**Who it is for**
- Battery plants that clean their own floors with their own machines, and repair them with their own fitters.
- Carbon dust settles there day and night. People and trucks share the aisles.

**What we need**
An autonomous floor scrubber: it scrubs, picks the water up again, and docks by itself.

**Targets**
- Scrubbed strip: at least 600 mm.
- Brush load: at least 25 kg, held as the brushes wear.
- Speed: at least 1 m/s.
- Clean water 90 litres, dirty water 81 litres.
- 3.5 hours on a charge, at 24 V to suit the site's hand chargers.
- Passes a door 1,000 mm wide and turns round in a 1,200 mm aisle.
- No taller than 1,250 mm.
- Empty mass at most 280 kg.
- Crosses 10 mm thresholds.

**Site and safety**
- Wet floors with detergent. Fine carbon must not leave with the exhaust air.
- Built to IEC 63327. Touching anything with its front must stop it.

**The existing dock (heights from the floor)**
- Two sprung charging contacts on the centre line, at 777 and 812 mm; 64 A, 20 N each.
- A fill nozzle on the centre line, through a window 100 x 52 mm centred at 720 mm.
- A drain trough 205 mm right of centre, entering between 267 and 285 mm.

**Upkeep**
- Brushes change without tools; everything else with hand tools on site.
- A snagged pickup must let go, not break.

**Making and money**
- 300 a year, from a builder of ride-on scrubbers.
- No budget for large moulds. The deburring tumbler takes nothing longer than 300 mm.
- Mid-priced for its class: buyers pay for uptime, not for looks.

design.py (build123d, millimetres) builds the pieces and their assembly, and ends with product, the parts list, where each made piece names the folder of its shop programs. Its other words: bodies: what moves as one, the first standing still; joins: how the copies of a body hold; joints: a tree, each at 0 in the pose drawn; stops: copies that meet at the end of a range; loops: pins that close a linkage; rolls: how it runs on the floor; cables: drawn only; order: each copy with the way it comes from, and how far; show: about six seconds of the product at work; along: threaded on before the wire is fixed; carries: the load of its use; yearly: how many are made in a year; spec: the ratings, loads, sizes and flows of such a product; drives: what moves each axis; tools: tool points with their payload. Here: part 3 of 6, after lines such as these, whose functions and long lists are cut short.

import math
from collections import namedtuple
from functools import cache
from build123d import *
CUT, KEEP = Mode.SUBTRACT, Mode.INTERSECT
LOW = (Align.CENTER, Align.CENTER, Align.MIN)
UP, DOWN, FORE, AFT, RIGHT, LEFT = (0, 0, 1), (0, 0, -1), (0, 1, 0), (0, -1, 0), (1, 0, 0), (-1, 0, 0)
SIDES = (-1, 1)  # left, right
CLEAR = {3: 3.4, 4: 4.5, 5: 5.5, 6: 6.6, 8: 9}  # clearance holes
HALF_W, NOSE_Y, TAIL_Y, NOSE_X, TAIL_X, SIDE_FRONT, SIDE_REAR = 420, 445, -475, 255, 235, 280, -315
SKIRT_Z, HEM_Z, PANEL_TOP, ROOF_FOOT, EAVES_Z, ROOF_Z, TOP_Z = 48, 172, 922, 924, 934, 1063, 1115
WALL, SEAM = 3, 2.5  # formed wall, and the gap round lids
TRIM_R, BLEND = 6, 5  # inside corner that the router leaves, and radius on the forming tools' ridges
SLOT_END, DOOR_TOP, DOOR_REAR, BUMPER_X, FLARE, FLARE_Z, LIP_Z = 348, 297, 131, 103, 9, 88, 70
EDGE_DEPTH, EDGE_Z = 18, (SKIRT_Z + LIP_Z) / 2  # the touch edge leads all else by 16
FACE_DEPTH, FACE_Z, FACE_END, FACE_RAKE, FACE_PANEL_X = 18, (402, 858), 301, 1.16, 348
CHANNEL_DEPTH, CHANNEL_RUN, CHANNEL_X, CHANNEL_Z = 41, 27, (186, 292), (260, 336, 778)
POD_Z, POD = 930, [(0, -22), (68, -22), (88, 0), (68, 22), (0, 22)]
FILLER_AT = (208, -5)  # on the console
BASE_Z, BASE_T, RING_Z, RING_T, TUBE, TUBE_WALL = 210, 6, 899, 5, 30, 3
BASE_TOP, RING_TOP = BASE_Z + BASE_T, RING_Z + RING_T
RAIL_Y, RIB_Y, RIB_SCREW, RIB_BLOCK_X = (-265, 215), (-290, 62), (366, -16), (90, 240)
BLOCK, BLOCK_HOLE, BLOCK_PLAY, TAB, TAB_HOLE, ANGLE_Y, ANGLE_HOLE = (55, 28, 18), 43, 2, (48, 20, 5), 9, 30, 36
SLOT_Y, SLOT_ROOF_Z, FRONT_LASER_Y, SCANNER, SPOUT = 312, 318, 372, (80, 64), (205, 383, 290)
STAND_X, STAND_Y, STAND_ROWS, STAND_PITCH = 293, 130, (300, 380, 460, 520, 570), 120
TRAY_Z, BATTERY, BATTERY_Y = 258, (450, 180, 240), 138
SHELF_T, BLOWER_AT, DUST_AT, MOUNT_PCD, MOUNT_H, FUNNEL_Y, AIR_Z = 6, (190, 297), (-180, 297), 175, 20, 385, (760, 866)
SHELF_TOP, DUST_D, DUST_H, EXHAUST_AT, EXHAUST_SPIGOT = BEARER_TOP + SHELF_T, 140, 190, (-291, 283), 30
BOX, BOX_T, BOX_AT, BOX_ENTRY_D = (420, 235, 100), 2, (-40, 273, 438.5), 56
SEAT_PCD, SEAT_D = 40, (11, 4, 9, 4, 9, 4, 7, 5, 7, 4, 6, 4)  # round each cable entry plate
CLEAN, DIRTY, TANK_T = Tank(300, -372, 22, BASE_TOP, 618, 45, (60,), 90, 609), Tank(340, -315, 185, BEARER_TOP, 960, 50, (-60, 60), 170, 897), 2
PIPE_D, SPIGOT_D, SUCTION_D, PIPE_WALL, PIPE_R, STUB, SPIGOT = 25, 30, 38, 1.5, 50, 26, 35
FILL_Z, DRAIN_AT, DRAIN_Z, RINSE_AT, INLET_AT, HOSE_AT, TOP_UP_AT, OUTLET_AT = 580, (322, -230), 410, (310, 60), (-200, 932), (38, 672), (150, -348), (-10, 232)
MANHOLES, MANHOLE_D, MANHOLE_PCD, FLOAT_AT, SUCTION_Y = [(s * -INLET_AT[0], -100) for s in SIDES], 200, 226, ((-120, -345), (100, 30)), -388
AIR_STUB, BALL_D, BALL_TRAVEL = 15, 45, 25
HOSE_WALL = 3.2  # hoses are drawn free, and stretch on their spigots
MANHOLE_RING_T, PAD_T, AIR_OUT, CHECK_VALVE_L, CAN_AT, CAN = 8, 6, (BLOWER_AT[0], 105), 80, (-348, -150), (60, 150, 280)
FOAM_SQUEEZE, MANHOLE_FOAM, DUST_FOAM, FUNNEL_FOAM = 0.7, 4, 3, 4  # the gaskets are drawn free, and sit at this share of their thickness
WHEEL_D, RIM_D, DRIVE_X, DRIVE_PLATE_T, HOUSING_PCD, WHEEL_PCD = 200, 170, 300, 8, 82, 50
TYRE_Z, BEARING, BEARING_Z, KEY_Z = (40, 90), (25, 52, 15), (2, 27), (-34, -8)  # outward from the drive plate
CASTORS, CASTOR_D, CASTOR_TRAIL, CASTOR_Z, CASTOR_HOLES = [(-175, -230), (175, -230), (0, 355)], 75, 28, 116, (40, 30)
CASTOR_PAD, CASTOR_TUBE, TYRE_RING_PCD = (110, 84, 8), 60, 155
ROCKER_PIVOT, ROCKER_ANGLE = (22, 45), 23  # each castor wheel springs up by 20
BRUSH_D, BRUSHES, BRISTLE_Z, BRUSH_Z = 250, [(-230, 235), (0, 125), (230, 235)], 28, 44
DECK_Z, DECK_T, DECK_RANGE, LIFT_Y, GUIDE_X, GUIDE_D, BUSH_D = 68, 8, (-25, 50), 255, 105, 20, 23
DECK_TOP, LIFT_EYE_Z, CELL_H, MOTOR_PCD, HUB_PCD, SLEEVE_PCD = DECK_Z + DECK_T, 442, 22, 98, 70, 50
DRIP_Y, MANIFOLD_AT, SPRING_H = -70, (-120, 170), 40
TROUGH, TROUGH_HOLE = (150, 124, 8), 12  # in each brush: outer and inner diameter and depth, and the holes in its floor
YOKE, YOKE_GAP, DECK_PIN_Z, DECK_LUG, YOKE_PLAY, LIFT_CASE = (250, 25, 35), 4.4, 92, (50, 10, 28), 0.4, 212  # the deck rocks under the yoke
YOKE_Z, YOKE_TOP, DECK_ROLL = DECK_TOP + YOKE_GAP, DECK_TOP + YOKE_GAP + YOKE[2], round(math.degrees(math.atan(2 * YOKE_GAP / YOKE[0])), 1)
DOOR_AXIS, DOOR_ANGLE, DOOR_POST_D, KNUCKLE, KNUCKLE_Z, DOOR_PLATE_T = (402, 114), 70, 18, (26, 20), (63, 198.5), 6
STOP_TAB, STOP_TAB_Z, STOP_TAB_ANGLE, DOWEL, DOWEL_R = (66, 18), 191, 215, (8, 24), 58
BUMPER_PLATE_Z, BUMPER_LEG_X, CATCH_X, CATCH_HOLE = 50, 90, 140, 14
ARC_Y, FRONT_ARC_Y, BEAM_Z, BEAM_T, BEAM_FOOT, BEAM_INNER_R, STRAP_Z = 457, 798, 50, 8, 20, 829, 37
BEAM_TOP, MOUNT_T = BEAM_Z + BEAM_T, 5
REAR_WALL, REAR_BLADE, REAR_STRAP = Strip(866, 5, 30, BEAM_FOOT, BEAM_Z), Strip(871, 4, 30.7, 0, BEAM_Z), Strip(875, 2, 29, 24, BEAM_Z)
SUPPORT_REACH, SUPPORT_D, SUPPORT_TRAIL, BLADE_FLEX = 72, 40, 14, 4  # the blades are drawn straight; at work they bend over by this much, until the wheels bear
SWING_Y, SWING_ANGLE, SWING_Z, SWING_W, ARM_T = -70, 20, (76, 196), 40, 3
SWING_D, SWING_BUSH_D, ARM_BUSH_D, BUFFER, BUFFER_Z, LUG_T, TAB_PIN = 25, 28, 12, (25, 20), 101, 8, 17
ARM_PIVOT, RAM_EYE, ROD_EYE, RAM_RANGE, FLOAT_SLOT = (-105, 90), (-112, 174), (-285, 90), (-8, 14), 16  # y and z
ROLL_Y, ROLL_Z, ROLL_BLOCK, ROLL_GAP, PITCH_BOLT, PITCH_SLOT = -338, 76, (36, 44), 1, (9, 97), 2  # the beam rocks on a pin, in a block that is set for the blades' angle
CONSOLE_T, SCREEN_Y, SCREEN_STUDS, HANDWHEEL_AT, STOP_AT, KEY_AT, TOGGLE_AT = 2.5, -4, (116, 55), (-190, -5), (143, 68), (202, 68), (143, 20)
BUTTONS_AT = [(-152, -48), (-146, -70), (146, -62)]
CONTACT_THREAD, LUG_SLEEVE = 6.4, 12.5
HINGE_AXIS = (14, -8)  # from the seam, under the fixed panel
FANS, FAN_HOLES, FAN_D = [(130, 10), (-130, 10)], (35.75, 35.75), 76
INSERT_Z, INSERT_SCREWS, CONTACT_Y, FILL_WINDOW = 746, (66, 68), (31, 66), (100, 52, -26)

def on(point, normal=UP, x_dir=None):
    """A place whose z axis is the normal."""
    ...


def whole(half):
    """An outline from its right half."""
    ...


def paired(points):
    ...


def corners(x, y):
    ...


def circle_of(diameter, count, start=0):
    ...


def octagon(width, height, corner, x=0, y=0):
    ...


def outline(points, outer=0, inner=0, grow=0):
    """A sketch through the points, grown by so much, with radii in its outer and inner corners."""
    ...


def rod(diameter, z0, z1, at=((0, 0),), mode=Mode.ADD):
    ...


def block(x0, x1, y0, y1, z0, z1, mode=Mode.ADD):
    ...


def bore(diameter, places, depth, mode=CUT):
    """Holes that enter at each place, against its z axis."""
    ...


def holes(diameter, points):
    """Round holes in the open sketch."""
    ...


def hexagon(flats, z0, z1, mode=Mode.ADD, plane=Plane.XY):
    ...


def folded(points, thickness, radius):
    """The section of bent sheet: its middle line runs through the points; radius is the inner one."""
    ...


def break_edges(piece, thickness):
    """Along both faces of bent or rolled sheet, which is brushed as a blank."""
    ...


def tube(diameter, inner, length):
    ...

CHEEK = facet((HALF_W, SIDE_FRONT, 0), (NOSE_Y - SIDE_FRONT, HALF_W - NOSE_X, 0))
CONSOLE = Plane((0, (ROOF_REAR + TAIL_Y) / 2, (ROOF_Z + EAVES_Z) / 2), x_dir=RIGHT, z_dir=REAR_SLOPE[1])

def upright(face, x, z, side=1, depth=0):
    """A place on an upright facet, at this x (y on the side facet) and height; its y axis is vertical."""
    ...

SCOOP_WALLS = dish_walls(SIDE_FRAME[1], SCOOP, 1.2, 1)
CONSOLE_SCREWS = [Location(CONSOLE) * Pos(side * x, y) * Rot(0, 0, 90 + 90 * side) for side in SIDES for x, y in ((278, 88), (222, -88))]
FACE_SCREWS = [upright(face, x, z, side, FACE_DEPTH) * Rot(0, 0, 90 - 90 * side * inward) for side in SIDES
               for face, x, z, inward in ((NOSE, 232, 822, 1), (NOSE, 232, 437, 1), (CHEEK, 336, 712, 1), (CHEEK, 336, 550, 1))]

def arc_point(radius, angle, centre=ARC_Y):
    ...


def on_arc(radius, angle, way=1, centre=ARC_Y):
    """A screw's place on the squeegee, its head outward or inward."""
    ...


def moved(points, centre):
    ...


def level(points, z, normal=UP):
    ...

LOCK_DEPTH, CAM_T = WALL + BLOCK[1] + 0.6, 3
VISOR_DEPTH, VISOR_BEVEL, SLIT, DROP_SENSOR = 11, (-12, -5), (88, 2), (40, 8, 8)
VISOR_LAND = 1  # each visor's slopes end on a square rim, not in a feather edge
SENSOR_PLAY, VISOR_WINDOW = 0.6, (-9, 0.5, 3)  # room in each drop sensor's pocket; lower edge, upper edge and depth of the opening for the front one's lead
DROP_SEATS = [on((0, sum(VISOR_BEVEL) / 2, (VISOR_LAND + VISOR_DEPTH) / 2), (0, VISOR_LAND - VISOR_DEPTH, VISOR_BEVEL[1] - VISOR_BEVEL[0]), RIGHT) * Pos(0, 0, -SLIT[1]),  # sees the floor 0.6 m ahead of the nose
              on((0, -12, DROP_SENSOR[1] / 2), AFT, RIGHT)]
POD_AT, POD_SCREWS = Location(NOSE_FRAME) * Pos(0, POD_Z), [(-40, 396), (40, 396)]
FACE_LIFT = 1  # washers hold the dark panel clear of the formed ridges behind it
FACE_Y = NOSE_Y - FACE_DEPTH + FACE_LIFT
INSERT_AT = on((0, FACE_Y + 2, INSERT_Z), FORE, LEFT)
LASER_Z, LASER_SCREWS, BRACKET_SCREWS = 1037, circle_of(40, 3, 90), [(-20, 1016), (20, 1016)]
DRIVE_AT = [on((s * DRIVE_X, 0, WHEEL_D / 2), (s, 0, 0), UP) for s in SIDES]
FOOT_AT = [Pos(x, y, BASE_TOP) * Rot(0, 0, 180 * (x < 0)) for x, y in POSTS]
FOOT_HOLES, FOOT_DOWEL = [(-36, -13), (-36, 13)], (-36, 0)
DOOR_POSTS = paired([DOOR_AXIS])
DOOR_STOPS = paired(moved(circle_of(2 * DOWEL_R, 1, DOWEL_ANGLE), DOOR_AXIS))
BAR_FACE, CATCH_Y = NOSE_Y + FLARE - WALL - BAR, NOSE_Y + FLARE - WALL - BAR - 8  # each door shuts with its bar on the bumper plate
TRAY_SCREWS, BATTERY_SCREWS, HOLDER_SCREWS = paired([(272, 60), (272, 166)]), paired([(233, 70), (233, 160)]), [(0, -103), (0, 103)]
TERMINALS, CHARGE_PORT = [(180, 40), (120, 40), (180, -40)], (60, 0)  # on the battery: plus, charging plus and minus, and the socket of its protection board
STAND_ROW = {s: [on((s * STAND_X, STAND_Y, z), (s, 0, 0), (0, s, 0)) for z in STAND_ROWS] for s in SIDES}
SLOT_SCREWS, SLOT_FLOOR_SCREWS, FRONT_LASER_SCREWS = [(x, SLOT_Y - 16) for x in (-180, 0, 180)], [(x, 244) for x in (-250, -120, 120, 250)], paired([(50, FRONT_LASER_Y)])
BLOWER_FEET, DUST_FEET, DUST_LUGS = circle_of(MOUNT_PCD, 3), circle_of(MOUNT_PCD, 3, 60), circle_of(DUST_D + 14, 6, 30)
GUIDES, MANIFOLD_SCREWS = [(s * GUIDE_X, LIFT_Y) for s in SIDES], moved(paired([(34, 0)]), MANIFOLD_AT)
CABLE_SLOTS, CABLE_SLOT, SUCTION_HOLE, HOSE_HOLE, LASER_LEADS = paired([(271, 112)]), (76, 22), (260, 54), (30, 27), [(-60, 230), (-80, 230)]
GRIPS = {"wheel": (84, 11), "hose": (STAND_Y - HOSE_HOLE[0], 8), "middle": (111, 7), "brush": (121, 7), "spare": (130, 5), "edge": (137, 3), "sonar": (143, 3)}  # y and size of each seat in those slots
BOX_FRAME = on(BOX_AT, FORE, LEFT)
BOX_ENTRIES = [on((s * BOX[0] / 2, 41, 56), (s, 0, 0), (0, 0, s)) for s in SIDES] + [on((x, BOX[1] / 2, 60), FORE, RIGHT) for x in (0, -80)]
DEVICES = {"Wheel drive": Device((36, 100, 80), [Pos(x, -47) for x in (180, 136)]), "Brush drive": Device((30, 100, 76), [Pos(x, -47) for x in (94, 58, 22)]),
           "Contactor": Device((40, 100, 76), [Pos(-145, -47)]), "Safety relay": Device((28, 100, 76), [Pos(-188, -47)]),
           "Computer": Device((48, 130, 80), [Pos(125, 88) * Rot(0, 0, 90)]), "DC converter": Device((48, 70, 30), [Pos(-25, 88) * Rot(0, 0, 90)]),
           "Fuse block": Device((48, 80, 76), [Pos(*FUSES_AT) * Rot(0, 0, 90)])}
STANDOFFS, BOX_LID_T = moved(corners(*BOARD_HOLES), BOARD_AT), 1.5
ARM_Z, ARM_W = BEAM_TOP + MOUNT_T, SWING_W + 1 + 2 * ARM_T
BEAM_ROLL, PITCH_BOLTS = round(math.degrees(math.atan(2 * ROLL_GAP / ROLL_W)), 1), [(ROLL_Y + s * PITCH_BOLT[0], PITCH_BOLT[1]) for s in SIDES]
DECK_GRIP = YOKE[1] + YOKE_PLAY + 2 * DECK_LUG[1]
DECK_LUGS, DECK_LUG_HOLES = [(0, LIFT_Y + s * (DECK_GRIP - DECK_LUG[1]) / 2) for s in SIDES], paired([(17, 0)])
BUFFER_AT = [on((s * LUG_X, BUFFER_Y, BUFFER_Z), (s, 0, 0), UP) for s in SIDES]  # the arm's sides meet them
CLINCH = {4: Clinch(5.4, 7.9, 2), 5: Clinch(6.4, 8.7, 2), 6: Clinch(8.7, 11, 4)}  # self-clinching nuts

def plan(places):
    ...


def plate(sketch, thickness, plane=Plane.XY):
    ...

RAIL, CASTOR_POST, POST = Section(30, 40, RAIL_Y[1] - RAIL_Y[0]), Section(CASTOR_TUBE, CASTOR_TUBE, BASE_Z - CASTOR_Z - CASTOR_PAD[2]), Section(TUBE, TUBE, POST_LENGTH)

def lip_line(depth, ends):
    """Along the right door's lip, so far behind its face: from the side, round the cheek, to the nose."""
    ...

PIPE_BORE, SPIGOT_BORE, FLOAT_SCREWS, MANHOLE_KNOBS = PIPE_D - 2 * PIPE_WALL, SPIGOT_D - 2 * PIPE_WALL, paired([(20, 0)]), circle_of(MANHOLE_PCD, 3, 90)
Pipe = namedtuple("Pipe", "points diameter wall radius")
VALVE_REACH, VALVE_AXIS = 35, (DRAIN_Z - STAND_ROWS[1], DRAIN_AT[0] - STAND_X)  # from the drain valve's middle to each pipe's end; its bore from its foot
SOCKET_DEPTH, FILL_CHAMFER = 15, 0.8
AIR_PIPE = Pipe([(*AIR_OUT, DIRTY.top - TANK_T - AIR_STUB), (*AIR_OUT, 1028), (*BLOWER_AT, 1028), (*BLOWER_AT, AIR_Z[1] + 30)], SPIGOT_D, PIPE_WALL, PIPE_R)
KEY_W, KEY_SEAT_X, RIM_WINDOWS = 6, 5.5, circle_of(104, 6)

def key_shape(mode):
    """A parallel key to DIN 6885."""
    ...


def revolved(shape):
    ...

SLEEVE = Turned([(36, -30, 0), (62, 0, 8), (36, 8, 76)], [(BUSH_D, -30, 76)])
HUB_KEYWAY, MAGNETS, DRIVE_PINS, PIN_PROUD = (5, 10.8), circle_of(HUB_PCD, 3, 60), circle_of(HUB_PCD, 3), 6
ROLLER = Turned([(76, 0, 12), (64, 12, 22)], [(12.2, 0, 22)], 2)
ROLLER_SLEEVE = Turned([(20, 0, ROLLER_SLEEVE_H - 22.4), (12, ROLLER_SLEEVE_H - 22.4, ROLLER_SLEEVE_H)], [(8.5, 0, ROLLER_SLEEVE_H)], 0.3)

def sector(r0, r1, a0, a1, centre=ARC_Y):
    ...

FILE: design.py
def make_tip_block():
    """Guards the strap's end; built astern, about the arc's centre."""
    inner = REAR_STRAP.radius + REAR_STRAP.thickness
    with BuildPart() as tip:
        extrude(Plane.XY.offset(12) * sector(inner, inner + 20, -1.7, 1.7), BEAM_TOP - 12, dir=UP)
        chamfer(tip.edges().filter_by(Axis.Z).sort_by(Axis.Y)[:2], 12)
        for side in SIDES:  # cored from below
            extrude(Plane.XY.offset(12) * outline([arc_point(inner + r, side * a) for r, a in ((2.5, 0.52), (2.5, 1.52), (7, 1.52), (17.5, 0.85), (17.5, 0.52))]), BEAM_TOP - 15, dir=UP, mode=CUT)
        extrude(Plane.XY.offset(12) * sector(inner + 2.5, inner + 17.5, -0.6, 0.6), STRAP_Z - 20, dir=UP, mode=CUT)
        bore(CLEAR[5], [on_arc(inner + 21, 0)], 22)
        bore(11, [on_arc(inner + 21, 0)], 12)
    return tip.part


def make_support_tab():
    with BuildSketch() as blank:
        SlotCenterPoint((0, SUPPORT_REACH / 2), (0, 0), 26)
        holes(CLEAR[8], [(0, 0)])
        holes(5.3, [(0, TAB_PIN)])  # a pin in the beam keeps the tab straight
        holes(8, [(0, SUPPORT_REACH)])
    return plate(blank.sketch, MOUNT_T)


def make_guard_roller():
    return revolved(ROLLER)


def make_roller_sleeve():
    return revolved(ROLLER_SLEEVE)


# ======================================================================== Fittings of the skin
def make_cover_block():
    with BuildPart() as piece:
        block(0, BLOCK[0], -BLOCK[1] / 2, BLOCK[1] / 2, 0, BLOCK[2])
        rod(5 + 2 * BLOCK_PLAY, 0, BLOCK[2], [(BLOCK_HOLE, 0)], CUT)
    return piece.part


def make_screw_tab():
    with BuildSketch() as blank:
        with Locations((TAB[0] / 2 - TAB_HOLE, 0)):
            RectangleRounded(*TAB[:2], 3)
        holes(5, [(0, 0)])
    return plate(blank.sketch, TAB[2])


def make_dark_panel(brushed=True):
    """Lies in the surround's hollow, round both cheeks."""
    fold, end = (upright(CHEEK, x, 0, depth=FACE_DEPTH - FACE_LIFT - 1).position for x in (NOSE_X, FACE_PANEL_X))
    fold_x = fold.X + fold.Y - (FACE_Y + 1)
    low, high = FACE_Z[0] + FACE_RAKE * FACE_DEPTH + 4, FACE_Z[1] - FACE_RAKE * FACE_DEPTH - 4
    rake = FACE_RAKE * (FACE_Y + 1 - end.Y)
    with BuildPart() as panel:
        extrude(Plane.XY.offset(low) * folded([(-end.X, end.Y), (-fold_x, FACE_Y + 1), (fold_x, FACE_Y + 1), (end.X, end.Y)], 2, 2), high - low, dir=UP)
        for side in SIDES:
            wing = Plane(upright(CHEEK, fold_x + 2, 0, side, FACE_DEPTH - FACE_LIFT - 1).position, x_dir=(side, -1, 0), z_dir=(-1, -side, 0))
            reach = (end.X - fold_x - 2) * math.sqrt(2)
            for z, way in ((low, 1), (high, -1)):
                extrude(wing * outline([(0, z), (reach + 1, z + way * rake), (reach + 1, z - way), (0, z - way)]), 3, both=True, mode=CUT)
        for width, height, y in (FILL_WINDOW, (64, 56, sum(CONTACT_Y) / 2)):
            extrude(Plane(INSERT_AT) * outline(moved(corners(width / 2, height / 2), (0, y)), outer=3), 3, both=True, mode=CUT)
        if brushed:
            break_edges(panel, 2)
        bore(CLEAR[5], [place * Pos(0, 0, FACE_LIFT + 2) for place in FACE_SCREWS], 2)
        bore(3.9, [INSERT_AT * Pos(*p) for p in corners(*INSERT_SCREWS)], 2)
    return panel.part


def make_dock_insert():
    width, height, y = FILL_WINDOW
    with BuildPart() as insert:
        extrude(outline(whole([(58, -86), (78, -66), (78, 87)])), 10, dir=UP)
        loft([Plane.XY.offset(z) * outline(octagon(120, 148, 12, 0, 4), grow=grow) for z, grow in ((7, -3), (10, 0))], mode=CUT)
        extrude(Plane.XY.offset(7) * outline(moved(corners(width / 2 + 4, height / 2 + 4), (0, y)), outer=4), 3, dir=UP)
        extrude(outline(moved(corners(width / 2, height / 2), (0, y)), outer=3), 10, dir=UP, mode=CUT)
        extrude(outline(octagon(132, 156, 20, 0, 2)), 4.5, dir=UP, mode=CUT)  # cored from behind, but for the bosses
        rod(10, 0, 7, paired([(16, y) for y in CONTACT_Y]))
        rod(8, 0, 7, corners(*INSERT_SCREWS))
        rod(CLEAR[4], 0, 7, paired([(16, y) for y in CONTACT_Y]), CUT)
        rod(14, 0, 7, [(0, y) for y in CONTACT_Y], CUT)  # the cable lugs bear on the bars through copper sleeves
        rod(2.8, 0, 8.5, corners(*INSERT_SCREWS), CUT)
    return insert.part


def make_contact_bar():
    with BuildPart() as bar:
        with BuildSketch():
            SlotOverall(56, 16)
        extrude(amount=10)
        rod(4, 0, CONTACT_THREAD, paired([(16, 0)]), CUT)
        rod(5, 0, CONTACT_THREAD, mode=CUT)
    return bar.part


def make_fill_flap():
    """The dock's nozzle pushes it aside."""
    return plate(outline(corners(FILL_WINDOW[0] / 2 + 5, FILL_WINDOW[1] / 2 + 2), outer=2), 2)


def make_front_lens():
    return plate(outline([(5, 920), (226, 920), (212, 906), (48, 884), (228, 692), (212, 690), (5, 866)], outer=1, inner=2), 3)


def make_scoop_window():
    return plate(outline(corners(30, 9), outer=3), 2)


def make_roof_window():
    return plate(outline(whole([(104, -32), (122, -18), (112, 32)]), outer=2), 2)


def make_camera_window():
    return plate(outline(whole(POD), outer=1, grow=-5.2), 2)


def make_camera_pod():
    foot = RING_TOP - POD_Z
    with BuildPart() as pod:
        extrude(Plane.XY.offset(-22) * outline(whole(POD)), 28, dir=UP)
        loft([Plane.XY.offset(z) * outline(whole(POD), grow=grow) for z, grow in ((6, 0), (11, -3))])
        block(-55, 55, foot, foot + 5, -62, -16)
        extrude(Plane.XY.offset(9) * outline(whole(POD), grow=-5), 2, dir=UP, mode=CUT)
        extrude(Plane.XY.offset(-22) * outline(whole(POD), grow=-3), 26, dir=UP, mode=CUT)
        block(-42, 42, -9, 9, 4, 9, CUT)
        bore(CLEAR[5], [on((x, foot + 5, y - NOSE_Y), FORE) for x, y in POD_SCREWS], 5)
    return pod.part


def visor(root, tip, depth, seat, core=()):
    """Hoods a sensor that looks at the floor."""
    width, height, length = DROP_SENSOR[0] + SENSOR_PLAY, DROP_SENSOR[1] + SENSOR_PLAY, DROP_SENSOR[2]
    with BuildPart() as hood:
        ConvexPolyhedron([(x, y, z) for points, z in ((root, 0), (root, VISOR_LAND), (tip, depth)) for x, y in paired(points)])
        if core:
            ConvexPolyhedron([(x, y, z) for points, z in core for x, y in paired(points)], mode=CUT)
            block(-24, 24, -20, 4, 0, 16)
        else:
            extrude(Plane(seat) * outline(corners(SLIT[0] / 2, height / 2)), 5, dir=Plane(seat).z_dir, mode=CUT)
            block(-width / 2, width / 2, *VISOR_WINDOW[:2], 0, VISOR_WINDOW[2], CUT)
        extrude(Plane(seat).offset(-length) * outline(corners(width / 2, height / 2)), 40, dir=Plane(seat).z_dir, mode=CUT)
    return hood.part


def make_front_visor():
    return visor([(70, 16), (85, VISOR_BEVEL[0])], [(60, 3), (64, VISOR_BEVEL[1])], VISOR_DEPTH, DROP_SEATS[0])


def make_rear_visor():
    return visor([(108, 27), (50, -25)], [(48, -12), (45, -17)], 30, DROP_SEATS[1], [([(94, 21), (47, -20)], 0), ([(46, -11), (43, -14.5)], 25)])


def make_lid_handle():
    with BuildPart() as handle:
        ConvexPolyhedron([(x, y, 0) for x, y in corners(70, 7)] + [(x, y - 4, 10) for x, y in corners(60, 3)])
    return handle.part


def make_laser_cap():
    """Eight fingers snap under the laser's rim; it is pulled off before the service cover."""
    with BuildPart() as cap:
        loft([Plane.XY.offset(z) * outline(circle_of(diameter, 8, 22.5)) for z, diameter in ((-4, 92), (2, 110), (6, 110), (12, 92))], ruled=True)
        rod(84, -4, 9, mode=CUT)
        revolve(Plane.XZ * outline([(28.8, 9), (30.5, 9), (30.5, -5.5), (28.9, -5.5), (28.1, -3.8), (28.1, -3.2), (28.8, -2.6)]), Axis.Z)
        with Locations((0, 0, -6)):
            for angle in range(0, 180, 45):
                Box(66, 3, 15, rotation=(0, 0, angle), align=LOW, mode=CUT)
        add(tube(50, 45, 9))
    return cap.part


def make_console():
    x, y = FILLER_AT
    with BuildSketch() as blank:
        add(outline(whole([(234, -100), (291, 100)]), outer=3))
        SlotCenterPoint((x + 60, y), (x, y), 92, mode=CUT)
        add(outline(moved(corners(109, 70), (0, SCREEN_Y)), outer=2), mode=CUT)
        holes(CLEAR[4], moved(corners(*SCREEN_STUDS), (0, SCREEN_Y)))
        holes(22.3, [STOP_AT, KEY_AT, HANDWHEEL_AT])
        holes(12.2, [TOGGLE_AT, *BUTTONS_AT])
        holes(CLEAR[5], plan(Location(CONSOLE).inverse() * place for place in CONSOLE_SCREWS))
    return plate(blank.sketch, CONSOLE_T)


def d_shaft(z0, z1, mode):
    """A 10 mm shaft with a flat."""
    with BuildSketch(Plane.XY.offset(z0)) as section:
        Circle(5)
        with Locations((5.5, 0)):
            Rectangle(3, 10, mode=CUT)
    extrude(section.sketch, z1 - z0, dir=UP, mode=mode)


def make_handwheel():
    with BuildPart() as wheel:
        revolve(Plane.XZ * outline([(0, 10), (9, 10), (9, 22), (13, 22), (15, 12), (36, 15), (36, 24), (33, 24), (31, 18), (18, 15), (16, 28), (0, 28)]), Axis.Z)
        with Locations((0, 0, 22)):
            Torus(42, 10)
        with Locations((0, 0, 22)):
            Torus(42, 7.5, mode=CUT)
        revolve(Plane.XZ * outline([(37, 9), (47, 9), (47, 22), (37, 22)]), Axis.Z, mode=CUT)  # the rim is cored from below
        rod(12, 9, 24, circle_of(48, 6, 30), CUT)
        rod(9, 30, 38, [(0, 42)])
        with Locations((0, 42, 44)):
            Sphere(10)
        d_shaft(10, 22, CUT)
        rod(CLEAR[3], 22, 25, mode=CUT)
        rod(7, 25, 28, mode=CUT)
    return wheel.part


def make_wheel_cap():
    return tube(30, 0, 2)


def make_lock_cam():
    with BuildSketch() as blank:
        SlotCenterPoint((17, 0), (0, 0), 16)
        Rectangle(7.3, 7.3, mode=CUT)
    return plate(blank.sketch, CAM_T)


HOSE_Y, CUFF_D, CUFF_Z, TAP_Z = TAIL_Y + CHANNEL_DEPTH - 24, 43, (620, 735), 678


# ======================================================================== Bought parts, drawn simply
@cache
def cap_screw(size, length):
    head, key = {3: (5.5, 2.5), 4: (7, 3), 5: (8.5, 4), 6: (10, 5), 8: (13, 6)}[size]
    with BuildPart() as screw:
        rod(size, -length, 0)
        rod(head, 0, size)
        hexagon(key, 0.45 * size, size, CUT)
    return screw.part


def washer_screw(length):
    """M5, with a large captive washer."""
    with BuildPart() as screw:
        with Locations((0, 0, 1.2)):
            add(cap_screw(5, length))
        rod(15, 0, 1.2)
    return screw.part


@cache
def dome_screw(size, length, head=None, height=None):
    head, height = head or {4: 7.6, 5: 9.5, 6: 10.5, 8: 14}[size], height or 0.55 * size
    with BuildPart() as screw:
        rod(size, -length, 0)
        revolve(Plane.XZ * outline([(0, 0), (head / 2, 0), (head / 2, 0.2 * height), (0.42 * head, 0.6 * height), (0.24 * head, height), (0, height)]), Axis.Z)
        hexagon(0.62 * size, 0.4 * height, height, CUT)
    return screw.part


@cache
def hex_screw(size, length, flats, height):
    with BuildPart() as screw:
        rod(size, -length, 0)
        hexagon(flats, 0, height)
    return screw.part


@cache
def nut(size, flats, height):
    with BuildPart() as piece:
        hexagon(flats, 0, height)
        rod(size, 0, height, mode=CUT)
    return piece.part


@cache
def stack(*steps, hollow=()):
    """A round part: (diameter, from, to) for each step, and for each step of its bore."""
    with BuildPart() as piece:
        for step in steps:
            rod(*step)
        for step in hollow:
            rod(*step, mode=CUT)
    return piece.part


def clevis_pin(grip):
    """With 0.6 of play for a welded or bent fork."""
    return stack((14, 0, 3), (10, -grip - 0.6, 0), (8, -grip - 1.65, -grip - 0.6), (10, -grip - 5, -grip - 1.65))


def clinch_nut(size):
    hole, body, height = CLINCH[size]
    return stack((hole, -0.9, 0), (body, 0, height), hollow=((size, -0.9, height),))


def open_ring(outer, inner, thickness, mouth):
    with BuildPart() as clip:
        rod(outer, 0, thickness)
        rod(inner, 0, thickness, mode=CUT)
        block(-outer, 0, -mouth / 2, mouth / 2, 0, thickness, CUT)
    return clip.part


def o_ring(inner, cord):
    with BuildPart() as ring:
        Torus((inner + cord) / 2, cord / 2)
    return ring.part


def grommet(hole, wall, length=0):
    """Round, or an edging for a slot of this length; z = 0 on the near face of the wall."""
    with BuildPart() as ring:
        for width, z0, z1, mode in ((hole + 4, -wall - 1.5, -wall, Mode.ADD), (hole, -wall, 0, Mode.ADD), (hole + 4, 0, 1.5, Mode.ADD), (hole - 3, -wall - 1.5, 1.5, CUT)):
            with BuildSketch(Plane.XY.offset(z0)) as section:
                SlotOverall(length + width - hole, width) if length else Circle(width / 2)
            extrude(section.sketch, z1 - z0, mode=mode)
    return ring.part


def cord_grip():
    """A cable entry plate, drawn with all its membranes pierced; each grips its lead."""
    with BuildPart() as piece:
        add(grommet(CABLE_SLOT[1], BASE_T, CABLE_SLOT[0]))
        with BuildSketch(Plane.XY.offset(-BASE_T)) as web:
            SlotOverall(CABLE_SLOT[0] - 1, CABLE_SLOT[1] - 1)
            for y, lead_d in GRIPS.values():
                holes(lead_d + 0.4, [(y - CABLE_SLOTS[0][1], 0)])
        extrude(web.sketch, BASE_T)
    return piece.part


def entry_plate(wall):
    """Round, and drawn with all its membranes pierced; each seals on its lead."""
    with BuildPart() as piece:
        add(grommet(BOX_ENTRY_D, wall))
        rod(BOX_ENTRY_D - 1, -2, 0)
        for at, lead_d in zip(circle_of(SEAT_PCD, len(SEAT_D)), SEAT_D):
            rod(lead_d + 0.4, -2, 0, [at], CUT)
    return piece.part


def edge_section(place):
    height = LIP_Z - SKIRT_Z
    return place * outline([(0, -height / 2), (EDGE_DEPTH - 4, -height / 2 + 3), (EDGE_DEPTH, -4), (EDGE_DEPTH, 4), (EDGE_DEPTH - 4, height / 2 - 3), (0, height / 2)])


def touch_edge():
    reach = BUMPER_X - FLARE - 2
    with BuildPart() as edge:
        extrude(edge_section(Plane((-reach, NOSE_Y + FLARE, EDGE_Z), x_dir=FORE, z_dir=RIGHT)), 2 * reach, dir=RIGHT)
    return edge.part


def door_edge():
    line = lip_line(0, (DOOR_REAR + 5, BUMPER_X + 9))
    with BuildLine() as route:
        FilletPolyline(*line, radius=WALL + BLEND)
    with BuildPart() as edge:
        sweep(edge_section(Plane(line[0], x_dir=RIGHT, z_dir=FORE)), route.wire())
    return edge.part


def magnetic_catch():
    with BuildPart() as catch:
        block(-CATCH_HOLE - 6, CATCH_HOLE + 6, -7, 7, 0, 3)
        block(6 - CATCH_HOLE, CATCH_HOLE - 6, -7, BAR_FACE - CATCH_Y, 0, 10)
        rod(CLEAR[4], 0, 3, paired([(CATCH_HOLE, 0)]), CUT)
    return catch.part


def cable_lug():
    """The barrel points along -x, clear of the contact's screws."""
    with BuildPart() as lug:
        extrude(outline([(-11, -6), (7, -6), (7, 6), (-11, 6)], outer=2), -2.5, dir=UP)
        bore(9, [on((-9, 0, -4.5), RIGHT)], 19, Mode.ADD)
        rod(5.3, -2.5, 0, mode=CUT)
    return lug.part


def axle_key():
    with BuildPart() as key:
        key_shape(Mode.ADD)
    return key.part


def drive_motor():
    face = -DRIVE_PLATE_T
    with BuildPart() as case:
        extrude(Plane.XY.offset(face - 70) * outline(octagon(80, 80, 5)), 70, dir=UP)  # gearbox
        extrude(Plane.XY.offset(face - 152) * outline(octagon(60, 60, 6)), 82, dir=UP)  # motor
        rod(56, face - 190, face - 152)  # brake and encoder
        block(28, 42, -12, 12, face - 150, face - 120)  # sockets
        rod(BEARING[1] - 0.05, face, BEARING_Z[0] - 0.5)  # the pilot stops short of the bearing
        rod(42, face, BEARING_Z[0], mode=CUT)
        rod(32.2, -42, face, mode=CUT)
        rod(6, face - 14, face, circle_of(HOUSING_PCD, 4, 45), CUT)
    return case.part


def drive_output():
    with BuildPart() as shaft:
        rod(32, -41.9, -2.5)
        rod(18.02, -40, -2.5, mode=CUT)
        block(0, 11.8, -KEY_W / 2, KEY_W / 2, -40, -2.5, CUT)
    return shaft.part


def tyre():
    with BuildPart() as band:
        rod(WHEEL_D, *TYRE_Z)
        fillet(band.edges().filter_by(GeomType.CIRCLE), 7)
        rod(RIM_D + 5, *TYRE_Z, mode=CUT)
    return band.part


def castor_plate():
    with BuildPart() as top:
        extrude(Plane.XY.offset(CASTOR_Z - 4) * outline(corners(50, 40), outer=8), 4, dir=UP)
        rod(58, CASTOR_Z - 10, CASTOR_Z - 4)
        rod(12.1, CASTOR_Z - 10, CASTOR_Z - 1, mode=CUT)
        rod(CLEAR[8], CASTOR_Z - 4, CASTOR_Z, corners(*CASTOR_HOLES), CUT)
    return top.part


def fork(cheek, gap, axle_at, axle_d):
    """Two cheeks and the axle between them."""
    for x in (-gap / 2 - 2.5, gap / 2):
        extrude(Plane.YZ.offset(x) * outline(cheek, outer=4), 2.5, dir=RIGHT)
    bore(axle_d, [on((gap / 2, *axle_at), RIGHT)], gap, Mode.ADD)

def castor_fork():
    top, (y, z) = CASTOR_Z - 10.05, ROCKER_PIVOT
    with BuildPart() as piece:
        rod(56, top - 6, top)
        rod(12, top, CASTOR_Z - 2)
        fork([(-18, top - 1), (20, top - 1), (y + 10, z - 10), (y - 10, z - 10)], 32.4, ROCKER_PIVOT, 8)
    return piece.part


def castor_rocker():
    """Its spring lies in the barrel round the pivot."""
    (y, z), axle = ROCKER_PIVOT, (-CASTOR_TRAIL, CASTOR_D / 2)
    with BuildPart() as piece:
        fork([(y + 11, z - 11), (y + 11, z + 11), (axle[0] - 9, axle[1] + 9), (axle[0] - 9, axle[1] - 9)], 27, axle, 8)
        bore(22, [on((14, y, z), RIGHT)], 28, Mode.ADD)
        bore(8.1, [on((17, y, z), RIGHT)], 34)
    return piece.part


def small_wheel(diameter, width, axle_d):
    with BuildPart() as wheel:
        rod(diameter, -width / 2, width / 2)
        fillet(wheel.edges().filter_by(GeomType.CIRCLE), width / 5)
        rod(axle_d + 0.1, -width / 2, width / 2, mode=CUT)
    return wheel.part


SUPPORT_Z, SUPPORT_TOP = BLADE_FLEX + SUPPORT_D / 2, BLADE_FLEX + SUPPORT_D + 5


def support_stem():
    """Screwed in its tab to set the blades' flex."""
    with BuildPart() as stem:
        hexagon(19, SUPPORT_TOP + 0.05, SUPPORT_TOP + 6)
        rod(8, SUPPORT_TOP + 6, ARM_Z + 10)
        rod(10.05, SUPPORT_TOP, SUPPORT_TOP + 4, mode=CUT)
    return stem.part


def support_fork():
    with BuildPart() as piece:
        fork([(-12, SUPPORT_TOP), (8, SUPPORT_TOP), (8 - SUPPORT_TRAIL, SUPPORT_Z - 8), (-8 - SUPPORT_TRAIL, SUPPORT_Z - 8)], 17, (-SUPPORT_TRAIL, SUPPORT_Z), 6)
        rod(22, SUPPORT_TOP - 3, SUPPORT_TOP)
        rod(10, SUPPORT_TOP, SUPPORT_TOP + 3.9)
    return piece.part


def brush_motor():
    with BuildPart() as case:
        rod(50, -DECK_T, 0)
        rod(112, 0, 10)
        rod(84, 10, 60)  # gearbox
        rod(78, 60, 112)
        chamfer(case.edges().sort_by(Axis.Z)[-1], 4)
        bore(14, [on((0, -47, 70), AFT)], 12, Mode.ADD)  # cable gland
        rod(24.1, -DECK_T, 20, mode=CUT)
        rod(CLEAR[6], 0, 10, circle_of(MOTOR_PCD, 4, 45), CUT)
    return case.part


def brush_shaft():
    """With its 5 x 5 key; z from the brush's top."""
    with BuildPart() as shaft:
        rod(24, 22, DECK_TOP - BRUSH_Z + 19.9)
        rod(16.98, -9, 22)
        block(0, 10.5, -2.5, 2.5, -6, 19)
        rod(6, -9, 8, mode=CUT)
    return shaft.part


def drive_slots():
    """The hub's pins drop into these as it turns."""
    with BuildSketch(Plane.XY.offset(BRUSH_Z - PIN_PROUD - 2)) as slots:
        for angle in (0, 120, 240):
            SlotArc(Edge.make_circle(HUB_PCD / 2, start_angle=angle - 15, end_angle=angle + 15), 12)
    extrude(slots.sketch, PIN_PROUD + 2, dir=UP, mode=CUT)


def drive_pin():
    with BuildPart() as pin:
        revolve(Plane.XZ * outline([(0, -PIN_PROUD), (2.5, -PIN_PROUD), (4, 3 - PIN_PROUD), (4, 12), (0, 12)]), Axis.Z)
    return pin.part


def brush_block():
    with BuildPart() as disc:
        rod(BRUSH_D - 12, BRISTLE_Z, BRUSH_Z)
        chamfer(disc.edges().sort_by(Axis.Z)[-1], 5)
        rod(40.4, BRISTLE_Z, BRUSH_Z, mode=CUT)
        drive_slots()
        rod(96, BRUSH_Z - 2, BRUSH_Z, mode=CUT)
        with Locations((0, 0, BRUSH_Z - TROUGH[2])):
            add(tube(*TROUGH), mode=CUT)  # the solution spins to its outer wall, where the holes cut in and lead it inside the bristles
        rod(TROUGH_HOLE, BRISTLE_Z, BRUSH_Z, circle_of(-2 * DRIP_Y, 6, 30), CUT)
    return disc.part


def brush_ring():
    with BuildPart() as ring:
        revolve(Plane.XZ * outline([(20.2, BRUSH_Z - 2), (48, BRUSH_Z - 2), (48, BRUSH_Z), (21.2, BRUSH_Z), (20.2, BRUSH_Z - 1)]), Axis.Z)
        drive_slots()
    return ring.part


def manifold():
    with BuildPart() as piece:
        block(-42, 42, -8, 8, 0, 3)
        block(-27, 27, -8, 8, 0, 12)
        rod(12, 12, 22, [(x, 0) for x in (-21, -7, 7, 21)])
        rod(CLEAR[5], 0, 3, paired([(34, 0)]), CUT)
    return piece.part


def bristles():
    with BuildPart() as tufts:
        revolve(Plane.XZ * outline([(78, 0), (BRUSH_D / 2, 0), (BRUSH_D / 2 - 10, BRISTLE_Z), (78, BRISTLE_Z)]), Axis.Z)
    return tufts.part


def ram_case(length, eye_w, travel):
    """An in-line screw actuator, from its eye along -z; the nut runs between two stops in the tube."""
    with BuildPart() as case:
        bore(22, [on((eye_w / 2, 0, 0), RIGHT)], eye_w, Mode.ADD)
        block(-eye_w / 2, eye_w / 2, -7, 7, -29, 0)
        rod(34, -length, -28)
        bore(10.1, [on((eye_w / 2, 0, 0), RIGHT)], eye_w)
        rod(24, 10 - length, 20 - length + travel[1] - travel[0], mode=CUT)
        rod(16.1, -length, 10 - length, mode=CUT)
    return case.part


def ram_rod(length, travel, reach, eye_w=0):
    """Ends in an eye, or in an M8 stud."""
    nut_z = 10 - length - travel[0]
    with BuildPart() as piece:
        rod(23.8, nut_z, nut_z + 10)
        rod(16, -reach, nut_z)
        if eye_w:
            bore(20, [on((eye_w / 2, 0, -reach), RIGHT)], eye_w, Mode.ADD)
            bore(10.1, [on((eye_w / 2, 0, -reach), RIGHT)], eye_w)
        else:
            rod(8, -reach - 10, -reach)
    return piece.part


def star_knob(diameter, stud, length):
    with BuildPart() as knob:
        rod(stud, -length, 0)
        rod(0.36 * diameter, 0, 0.3 * diameter)
        with BuildSketch(Plane.XY.offset(0.25 * diameter)):
            for angle in (20, 110):
                SlotOverall(diameter, 0.32 * diameter, rotation=angle)
            Circle(0.26 * diameter)
        extrude(amount=0.25 * diameter)
    return knob.part


def battery():
    x, y, height = BATTERY[0] / 2, BATTERY[1] / 2, BATTERY[2]
    with BuildPart() as case:
        extrude(outline(corners(x, y), outer=6), height)
        block(-x - 18, x + 18, -y + 6, 40, 0, 3)
        rod(20, height, height + 14, TERMINALS)
        rod(8, height + 2, height + 14, TERMINALS[:2], CUT)
        block(CHARGE_PORT[0] - 36, CHARGE_PORT[0] + 36, -14, 14, height, height + 14)
        rod(CLEAR[6], 0, 3, moved(BATTERY_SCREWS, (0, -BATTERY_Y)), CUT)
    return case.part


def detergent_can():
    with BuildPart() as can:
        extrude(outline(corners(CAN[0] / 2, CAN[1] / 2), outer=10), CAN[2])
        rod(42, CAN[2], CAN[2] + 15, [(0, 48)])
    return can.part


def stand_strip():
    block(-68, 68, -12, 12, 0, 3)
    rod(CLEAR[5], 0, 3, paired([(STAND_PITCH / 2, 0)]), CUT)


def wet_unit(length, diameter, head):
    """A pump, valve or filter on its mounting strip: a barrel, a head and a push-in port each way."""
    with BuildPart() as unit:
        stand_strip()
        bore(diameter, [on((length / 2, 0, diameter / 2 + 2), RIGHT)], length, Mode.ADD)
        block(-length / 2, head - length / 2, -diameter / 2 - 1, diameter / 2 + 1, 3, diameter + 3)
        bore(14, [on((head / 2 - length / 2, diameter / 2 + 12, 25), FORE)], diameter + 24, Mode.ADD)
    return unit.part


def drain_valve():
    axis = on((55, *VALVE_AXIS), RIGHT, FORE)
    with BuildPart() as valve:
        stand_strip()
        block(-28, 28, 0, 54, 3, 50)
        block(-38, 38, 54, 110, 3, 56)  # motor
        hexagon(34, -110, 0, plane=Plane(axis))
        bore(PIPE_BORE, [axis], 110)
        bore(PIPE_D, [axis, axis * Pos(0, 0, -55 - VALVE_REACH)], 55 - VALVE_REACH)
        bore(32.1, [on((0, VALVE_AXIS[0] + 17.05, VALVE_AXIS[1]), FORE)], 34.1)
        bore(8.1, [on((0, VALVE_AXIS[0] + 45.05, VALVE_AXIS[1]), FORE)], 30)
    return valve.part


def valve_plug():
    """Shut."""
    with BuildPart() as plug:
        rod(32, -17, 17)
        rod(8, 17, 45)
        bore(PIPE_BORE, [on((0, 16, 0), FORE)], 32)
    return plug.part


BALL_SEAT, TAP_AT, LEVER_AT = math.sqrt(BALL_D ** 2 - SPIGOT_BORE ** 2) / 2, on((0, 0, TAP_Z), (-1, -1, 0), UP), (-30, 0)


def float_cage():
    """z from the air pipe's end; the demister sock over its windows is not drawn"""
    floor = -3 - BALL_SEAT - BALL_TRAVEL - BALL_D / 2
    with BuildPart() as cage:
        rod(SPIGOT_D + 6, 0, AIR_STUB - 3)
        rod(BALL_D + 8, floor - 3, 0)
        rod(SPIGOT_D, 0, AIR_STUB, mode=CUT)
        rod(SPIGOT_BORE, -3, 0, mode=CUT)
        rod(BALL_D + 1, floor, -3, mode=CUT)
        for angle in (0, 90):
            with Locations((0, 0, floor + 4)):
                Box(BALL_D + 10, 24, -floor - 9, rotation=(0, 0, angle), align=LOW, mode=CUT)
    return cage.part


def float_ball():
    with BuildPart() as ball:
        Sphere(BALL_D / 2)
    return ball.part


def hose_cuff():
    with BuildPart() as cuff:
        add(stack((CUFF_D, CUFF_Z[0], CUFF_Z[1] - 12), (32, CUFF_Z[1] - 12, CUFF_Z[1])))
        bore(24, [TAP_AT * Pos(0, 0, 28)], 28, Mode.ADD)
        rod(DRAIN_HOSE.diameter, CUFF_Z[0], CUFF_Z[0] + 30, mode=CUT)
        rod(PIPE_BORE, CUFF_Z[0], CUFF_Z[1], mode=CUT)
        bore(28.1, [TAP_AT * Pos(0, 0, 14.05)], 28.1)
        bore(12.1, [TAP_AT * Pos(0, 0, 28)], 14)
    return cuff.part


def tap_plug():
    """Shut, with its handle across the hose."""
    with BuildPart() as plug:
        rod(28, -14, 14)
        rod(12, 14, 36)
        extrude(Plane.XY.offset(28.5) * outline(corners(5, 20), outer=4), 16, dir=UP)
        bore(PIPE_BORE, [on((0, 14, 0), FORE)], 28)
    return plug.part


def release_base():
    with BuildPart() as base:
        stand_strip()
        block(-45, -15, -12, 12, 3, 20)
        rod(8.1, 8, 20, [LEVER_AT], CUT)
    return base.part


def release_lever():
    """Pulls both brakes off, so that the robot can be pushed without power."""
    with BuildPart() as lever:
        rod(8, 8.05, 20.05)
        extrude(Plane.XY.offset(20.05) * outline([(-10, -10), (80, -6), (80, 6), (-10, 10)], outer=5), 10, dir=UP)
    return lever.part


def charge_socket():
    with BuildPart() as socket:
        stand_strip()
        block(-40, 40, -12, 12, 3, 30)
        block(-20, 20, -8, 8, 12, 30, CUT)
    return socket.part


def union():
    """A rubber sleeve, with a clip on each end."""
    return stack((PIPE_D + 8, -19, 19), (PIPE_D + 9.6, -17, -7), (PIPE_D + 9.6, 7, 17), hollow=((PIPE_D - 0.4, -19, 19),))


def check_valve():
    with BuildPart() as valve:
        for z in (0, CHECK_VALVE_L - 14):
            hexagon(34, z, z + 14)
        rod(38, 14, CHECK_VALVE_L - 14)
        rod(PIPE_BORE, 0, CHECK_VALVE_L, mode=CUT)
        for z in (0, CHECK_VALVE_L - SOCKET_DEPTH - 1):
            rod(PIPE_D, z, z + SOCKET_DEPTH + 1, mode=CUT)
    return valve.part


def filter_fan(depth):
    """An 80 mm fan of this depth under its filter guard, or the guard alone."""
    with BuildPart() as unit:
        extrude(outline(corners(40, 40), outer=4), depth + 6.5)
        rod(FAN_D, 0, depth + 4.5, mode=CUT)
        for y in range(-30, 31, 10):
            reach = math.sqrt((FAN_D / 2 - 2) ** 2 - (abs(y) + 3) ** 2)
            block(-reach, reach, y - 3, y + 3, depth, depth + 6.5, CUT)
        if depth:
            rod(34, 3, depth + 4.5)
        rod(CLEAR[4], 0, depth + 6.5, corners(*FAN_HOLES), CUT)
    return unit.part


def float_sensor(length):
    with BuildPart() as sensor:
        extrude(outline(corners(26, 19), outer=8), 3)
        rod(20, 3, 20)
        rod(8, -length, 0)
        rod(27, -0.6 * length - 26, -0.6 * length)
        rod(CLEAR[4], 0, 3, FLOAT_SCREWS, CUT)
    return sensor.part


def blower():
    foot = SHELF_TOP + MOUNT_H
    inlet, outlet = Pos(0, 0, AIR_Z[1] - foot), on((-105, 0, AIR_Z[0] - foot), LEFT)
    with BuildPart() as unit:
        extrude(outline(circle_of(MOUNT_PCD + 50, 3), outer=12), 3)
        rod(100, 3, 65)  # motor
        rod(144, 65, 160)  # two fan stages
        bore(SPIGOT_D, [inlet, outlet], 40, Mode.ADD)
        rod(CLEAR[6], 0, 3, BLOWER_FEET, CUT)
    return unit.part


def device(width, length, height):
    with BuildPart() as unit:
        block(-width / 2, width / 2, -length / 2, length / 2, 0, height)
        block(-width / 2, width / 2, -length / 2 - 13, length / 2 + 13, 0, 2)
        if width < 48:  # sockets, toward the middle of the box
            block(3 - width / 2, width / 2 - 3, length / 2 - 2, length / 2, 5, height - 2, CUT)
        else:
            block(-width / 2, 2 - width / 2, 3 - length / 2, length / 2 - 3, 5, height - 2, CUT)
        rod(CLEAR[4], 0, 2, [(0, s * (length / 2 + 7)) for s in SIDES], CUT)
    return unit.part


def front_laser():
    with BuildPart() as laser:
        extrude(outline(corners(SCANNER[0] / 2, SCANNER[0] / 2), outer=8), 42)
        block(-58, 58, -10, 10, 0, 3)
        rod(SCANNER[1], 42, 96)
        rod(CLEAR[5], 0, 3, moved(FRONT_LASER_SCREWS, (0, -FRONT_LASER_Y)), CUT)
    return laser.part


def top_laser():
    with BuildPart() as laser:
        rod(56, 0, TOP_Z - 12 - LASER_Z)
        rod(57.2, TOP_Z - 14.5 - LASER_Z, TOP_Z - 12 - LASER_Z)
        rod(4, 0, 10, LASER_SCREWS, CUT)
    return laser.part


def module(width, height, z0, z1):
    with BuildPart() as piece:
        extrude(Plane.XY.offset(z0) * outline(corners(width / 2, height / 2), outer=2), z1 - z0, dir=UP)
    return piece.part


def sonar():
    with BuildPart() as housing:
        with BuildSketch():
            SlotOverall(62, 31, rotation=90)
        extrude(amount=3)
        extrude(outline(corners(9.5, 22), outer=6), 17, dir=DOWN)
        for diameter, mode in ((20, CUT), (15, Mode.ADD)):
            rod(diameter, 1.5, 3, [(0, -13), (0, 13)], mode)
    return housing.part


def hinge_leaf(moving):
    """A concealed hinge: its pin lies behind the fixed panel, and a swan neck carries the door out through the opening."""
    (x, z), under = HINGE_AXIS, (-WALL - 2, -WALL)
    with BuildPart() as leaf:
        if moving:
            block(-30, -2.5, -20, 20, *under)
            with BuildSketch(Plane.XZ) as neck:
                with Locations(HINGE_AXIS):
                    Circle(19.5)
                    Circle(17, mode=CUT)
                add(outline([(-10, z - 25), (x, z - 25), (x, z), (-10, -WALL)]), mode=KEEP)
            extrude(neck.sketch, 7.8, both=True)
            block(x - 1.25, x + 1.25, -7.8, 7.8, z - 19.5, z)
            bore(8, [on((x, 7.8, z), FORE)], 15.6, Mode.ADD)
        else:
            block(x + 6, x + 14, -20, 20, *under)
            for y0, y1 in ((-20, -8), (8, 20)):
                block(3, x + 14, y0, y1, *under)
                bore(8, [on((x, y1, z), FORE)], y1 - y0, Mode.ADD)
        bore(4, [on((x, 8, z), FORE)], 16, CUT if moving else Mode.ADD)
    return leaf.part


def lock_plug():
    with BuildPart() as plug:
        rod(8, -LOCK_DEPTH, 2)
        block(-3.5, 3.5, -3.5, 3.5, -LOCK_DEPTH - CAM_T, -LOCK_DEPTH)
        block(-0.6, 0.6, -3, 3, -4, 2, CUT)
        rod(4, -LOCK_DEPTH - CAM_T, 10 - LOCK_DEPTH - CAM_T, mode=CUT)
    return plug.part


def pipe_clip():
    with BuildSketch() as section:
        Circle(CUFF_D / 2 + 2)
        with Locations((0, 20)):
            Rectangle(28, 8)
        holes(CUFF_D, [(0, 0)])
        with Locations((0, -20)):
            Rectangle(CUFF_D - 1.4, 40, mode=CUT)
    return plate(section.sketch, 20)


def screen_case():
    with BuildPart() as case:
        extrude(outline(corners(123, 77), outer=4), 3)
        block(-108, 108, -69, 69, -30, 0)
        block(-105.5, 105.5, -66.5, 66.5, 1.5, 3, CUT)
        rod(4, -10, 0, corners(*SCREEN_STUDS))
    return case.part


def key_switch():
    with BuildPart() as switch:
        add(stack((22, -12, 0), (20, -30, -12), (26, 0, 4), (17, 4, 16)))
        block(-10, 10, -2, 2, 16, 36)
    return switch.part


def encoder_shaft():
    with BuildPart() as shaft:
        rod(10, -10, 10)
        d_shaft(10, 22, Mode.ADD)
        rod(3, 14, 22, mode=CUT)
    return shaft.part


def filler_cap():
    with BuildPart() as cap:
        rod(62, 4, 30)
        chamfer(cap.edges().sort_by(Axis.Z)[-1], 3)
        rod(12, 12, 30, circle_of(69, 8), CUT)
        rod(40, 4, 16, mode=CUT)
    return cap.part


HOSE_BACK, HOSE_Z = HOSE_Y + 5, sum(CHANNEL_Z[:2]) / 2
DRAIN_HOSE = Pipe([(-TAIL_X, HOSE_Y, CUFF_Z[0] + 30), (-TAIL_X, HOSE_Y, 560), (-TAIL_X, HOSE_BACK, 376), (-157, HOSE_BACK, HOSE_Z), (HOSE_AT[0], HOSE_BACK, HOSE_Z),
                   (HOSE_AT[0], HOSE_BACK, HOSE_AT[1]), (HOSE_AT[0], DIRTY.rear - 8, HOSE_AT[1])], SPIGOT_D + 6, HOSE_WALL, 50)


# ======================================================================== Where each copy stands
def shifted(places, z):
    return [place * Pos(0, 0, z) for place in places]


def spread(places, points, z=0):
    return [place * Pos(x, y, z) for place in places for x, y in points]


def flipped(places):
    return [place * Rot(180, 0, 0) for place in places]


def joined(by_cover):
    return [place for places in by_cover.values() for place in places]


def round_arc(angle):
    return Pos(0, ARC_Y) * Rot(0, 0, angle) * Pos(0, -ARC_Y)


def both_doors(place, z):
    """What is flat is turned over, about this height, for the left door."""
    return [Pos(0, 0, 2 * z) * Rot(0, 180, 0) * place, place]


def baffles(tank):
    return [on((x - TANK_T / 2, tank.rear + TANK_T, tank.floor + TANK_T), RIGHT, FORE) for x in tank.baffles]


def in_scoop(side):
    """The middle of the scoop's slanted wall."""
    (a, normal), (b, _) = SCOOP_WALLS[1:3]
    middle = (a + b) / 2 + normal.cross(a - b).normalized() * 15
    return on(*((side * v.X, v.Y, v.Z) for v in (middle, -normal, b - a)))


def in_box(name):
    return [BOX_FRAME * place * Pos(0, 0, BOX_T) for place in DEVICES[name].places]


def under_console(points):
    return flipped(spread([Location(CONSOLE)], points))


SHORT_PINS = [on((SWING_W / 2, *at), RIGHT, UP) for at in ((LIFT_Y, LIFT_EYE_Z), RAM_EYE)]
LONG_PINS = [on((ARM_W / 2, *at), RIGHT, DOWN) for at in (ARM_PIVOT, ROD_EYE)] + [on((0, ROLL_Y + ARM_W / 2, ROLL_Z), FORE, RIGHT)]
DECK_PIN = on((0, LIFT_Y + DECK_GRIP / 2, DECK_PIN_Z), FORE, UP)
PITCH_AT = [on((s * ARM_W / 2, *at), (s, 0, 0), UP) for s in SIDES[::-1] for at in PITCH_BOLTS]
LIFT_REACH, BATTERY_TOP = LIFT_EYE_Z - YOKE_TOP - CELL_H - SPRING_H, TRAY_Z + BATTERY[2]
MANHOLE_Z, DUST_LID_Z = DIRTY.top + MANHOLE_RING_T, SHELF_TOP + DUST_H + DUST_FOAM * FOAM_SQUEEZE
FLOAT_PADS = [Pos(*at, tank.top) for at, tank in zip(FLOAT_AT, (CLEAN, DIRTY))]
UNIT_ROWS, ON_BOX_LID = [STAND_ROW[-1][k] for k in (0, 1, 2, 4)] + [STAND_ROW[1][k] for k in (1, 3, 4)], BOX_FRAME * Pos(0, 0, BOX[2] + BOX_LID_T)
HOSE_ENDS = [Pos(*TOP_UP_AT, CLEAN.top + SPIGOT), on(AIR_PIPE.points[-1], DOWN), Pos(*BLOWER_AT, AIR_Z[1]), on((BLOWER_AT[0] - 105, BLOWER_AT[1], AIR_Z[0]), LEFT),
             on((DUST_AT[0] + DUST_D / 2 + 30, DUST_AT[1], AIR_Z[0]), RIGHT), Location(CONSOLE) * on((*FILLER_AT, -40), DOWN)]
WET_AT = [place * Rot(0, 0, 180) for place in STAND_ROW[-1][:3]]
CATCH_AT, FUNNEL_AT, CUFF_AT = level(paired([(CATCH_X, CATCH_Y)]), BUMPER_PLATE_Z + DOOR_PLATE_T), Pos(0, FUNNEL_Y, SHELF_TOP), Pos(-TAIL_X, HOSE_Y)
TOP_ENTRIES = [BOX_FRAME * place for place in BOX_ENTRIES[2:]]

AT = {
    # Welded base
    "Base plate": [Pos(0, 0, BASE_Z)],
    "Rail": [on((s * (DRIVE_X + RAIL.width / 2), RAIL_Y[0], BASE_Z - RAIL.height / 2), FORE, RIGHT) for s in SIDES],
    "Drive plate": shifted(DRIVE_AT, -DRIVE_PLATE_T),
    "Castor post": level(CASTORS, CASTOR_Z + CASTOR_PAD[2]),
    "Castor pad": level(CASTORS, CASTOR_Z),
    "Gusset": [on((x + s * 23 + math.copysign(3, -y), y - math.copysign(CASTOR_TUBE / 2, y), BASE_Z), (math.copysign(1, y), 0, 0), (0, -y, 0)) for x, y in CASTORS for s in SIDES],
    "Stop lug": BUFFER_AT,
    "Swing plate": [Pos(0, SWING_Y, BASE_Z - 10)],
    "Swing post": [Pos(0, SWING_Y)],
    "Bumper plate": [Pos(0, 0, BUMPER_PLATE_Z)],
    "Bumper leg": [on((s * BUMPER_LEG_X - DOOR_PLATE_T / 2, 0, 0), RIGHT, FORE) for s in SIDES],
    "Door post": level(DOOR_POSTS, 0),
    "Dowel": level(DOOR_STOPS, BASE_TOP - DOWEL[1]) + spread(FOOT_AT[::2], [FOOT_DOWEL], -BASE_T),
    # Drive wheels
    "Axle housing": DRIVE_AT,
    "Bearing outer ring": [place for z in BEARING_Z for place in shifted(DRIVE_AT, z)],
    "Bearing inner ring": [place for z in BEARING_Z for place in shifted(DRIVE_AT, z)],
    "Outer spacer": shifted(DRIVE_AT, BEARING_Z[0] + BEARING[2]),
    "Inner spacer": shifted(DRIVE_AT, BEARING_Z[0] + BEARING[2]),
    "Shaft seal": shifted(DRIVE_AT, 45),
    "Axle": DRIVE_AT,
    "Circlip": shifted(DRIVE_AT, 0.8),
    "Axle key": DRIVE_AT,
    "Drive motor": DRIVE_AT,
    "Drive output": DRIVE_AT,
    "Housing screw": spread(DRIVE_AT, circle_of(HOUSING_PCD, 4, 45), 10),
    "Wheel rim": DRIVE_AT,
    "Tyre band": shifted(DRIVE_AT, TYRE_Z[0]),
    "Tyre": DRIVE_AT,
    "Tyre ring": shifted(DRIVE_AT, TYRE_Z[1]),
    "Tyre screw": spread(DRIVE_AT, circle_of(TYRE_RING_PCD, 6), TYRE_Z[1] + 3),
    "Wheel screw": spread(DRIVE_AT, circle_of(WHEEL_PCD, 4, 45), 77),
    # Castors
    "Castor plate": level(CASTORS, 0),
    "Castor fork": level(CASTORS, 0),
    "Castor rocker": level(CASTORS, 0),
    "Castor wheel": [on((x, y - CASTOR_TRAIL, CASTOR_D / 2), RIGHT) for x, y in CASTORS],
    "Castor screw": spread(level(CASTORS, CASTOR_Z - 4, DOWN), corners(*CASTOR_HOLES)),
    # Brush deck
    "Guide sleeve": level(GUIDES, BASE_TOP),
    "Guide bush": level(GUIDES, BASE_TOP + SLEEVE.inside[0][1], DOWN) + level(GUIDES, BASE_TOP + SLEEVE.inside[0][2]),
    "Sleeve screw": spread(level(GUIDES, BASE_TOP + 8), circle_of(SLEEVE_PCD, 3, 30)),
    "Deck plate": [Pos(0, 0, DECK_Z)],
    "Deck lug": level(DECK_LUGS, DECK_TOP),
    "Deck screw": spread(level(DECK_LUGS, DECK_Z, DOWN), DECK_LUG_HOLES),
    "Deck yoke": [Pos(0, LIFT_Y, YOKE_Z)],
    "Deck pin": [DECK_PIN],
    "Guide post": level(GUIDES, YOKE_TOP),
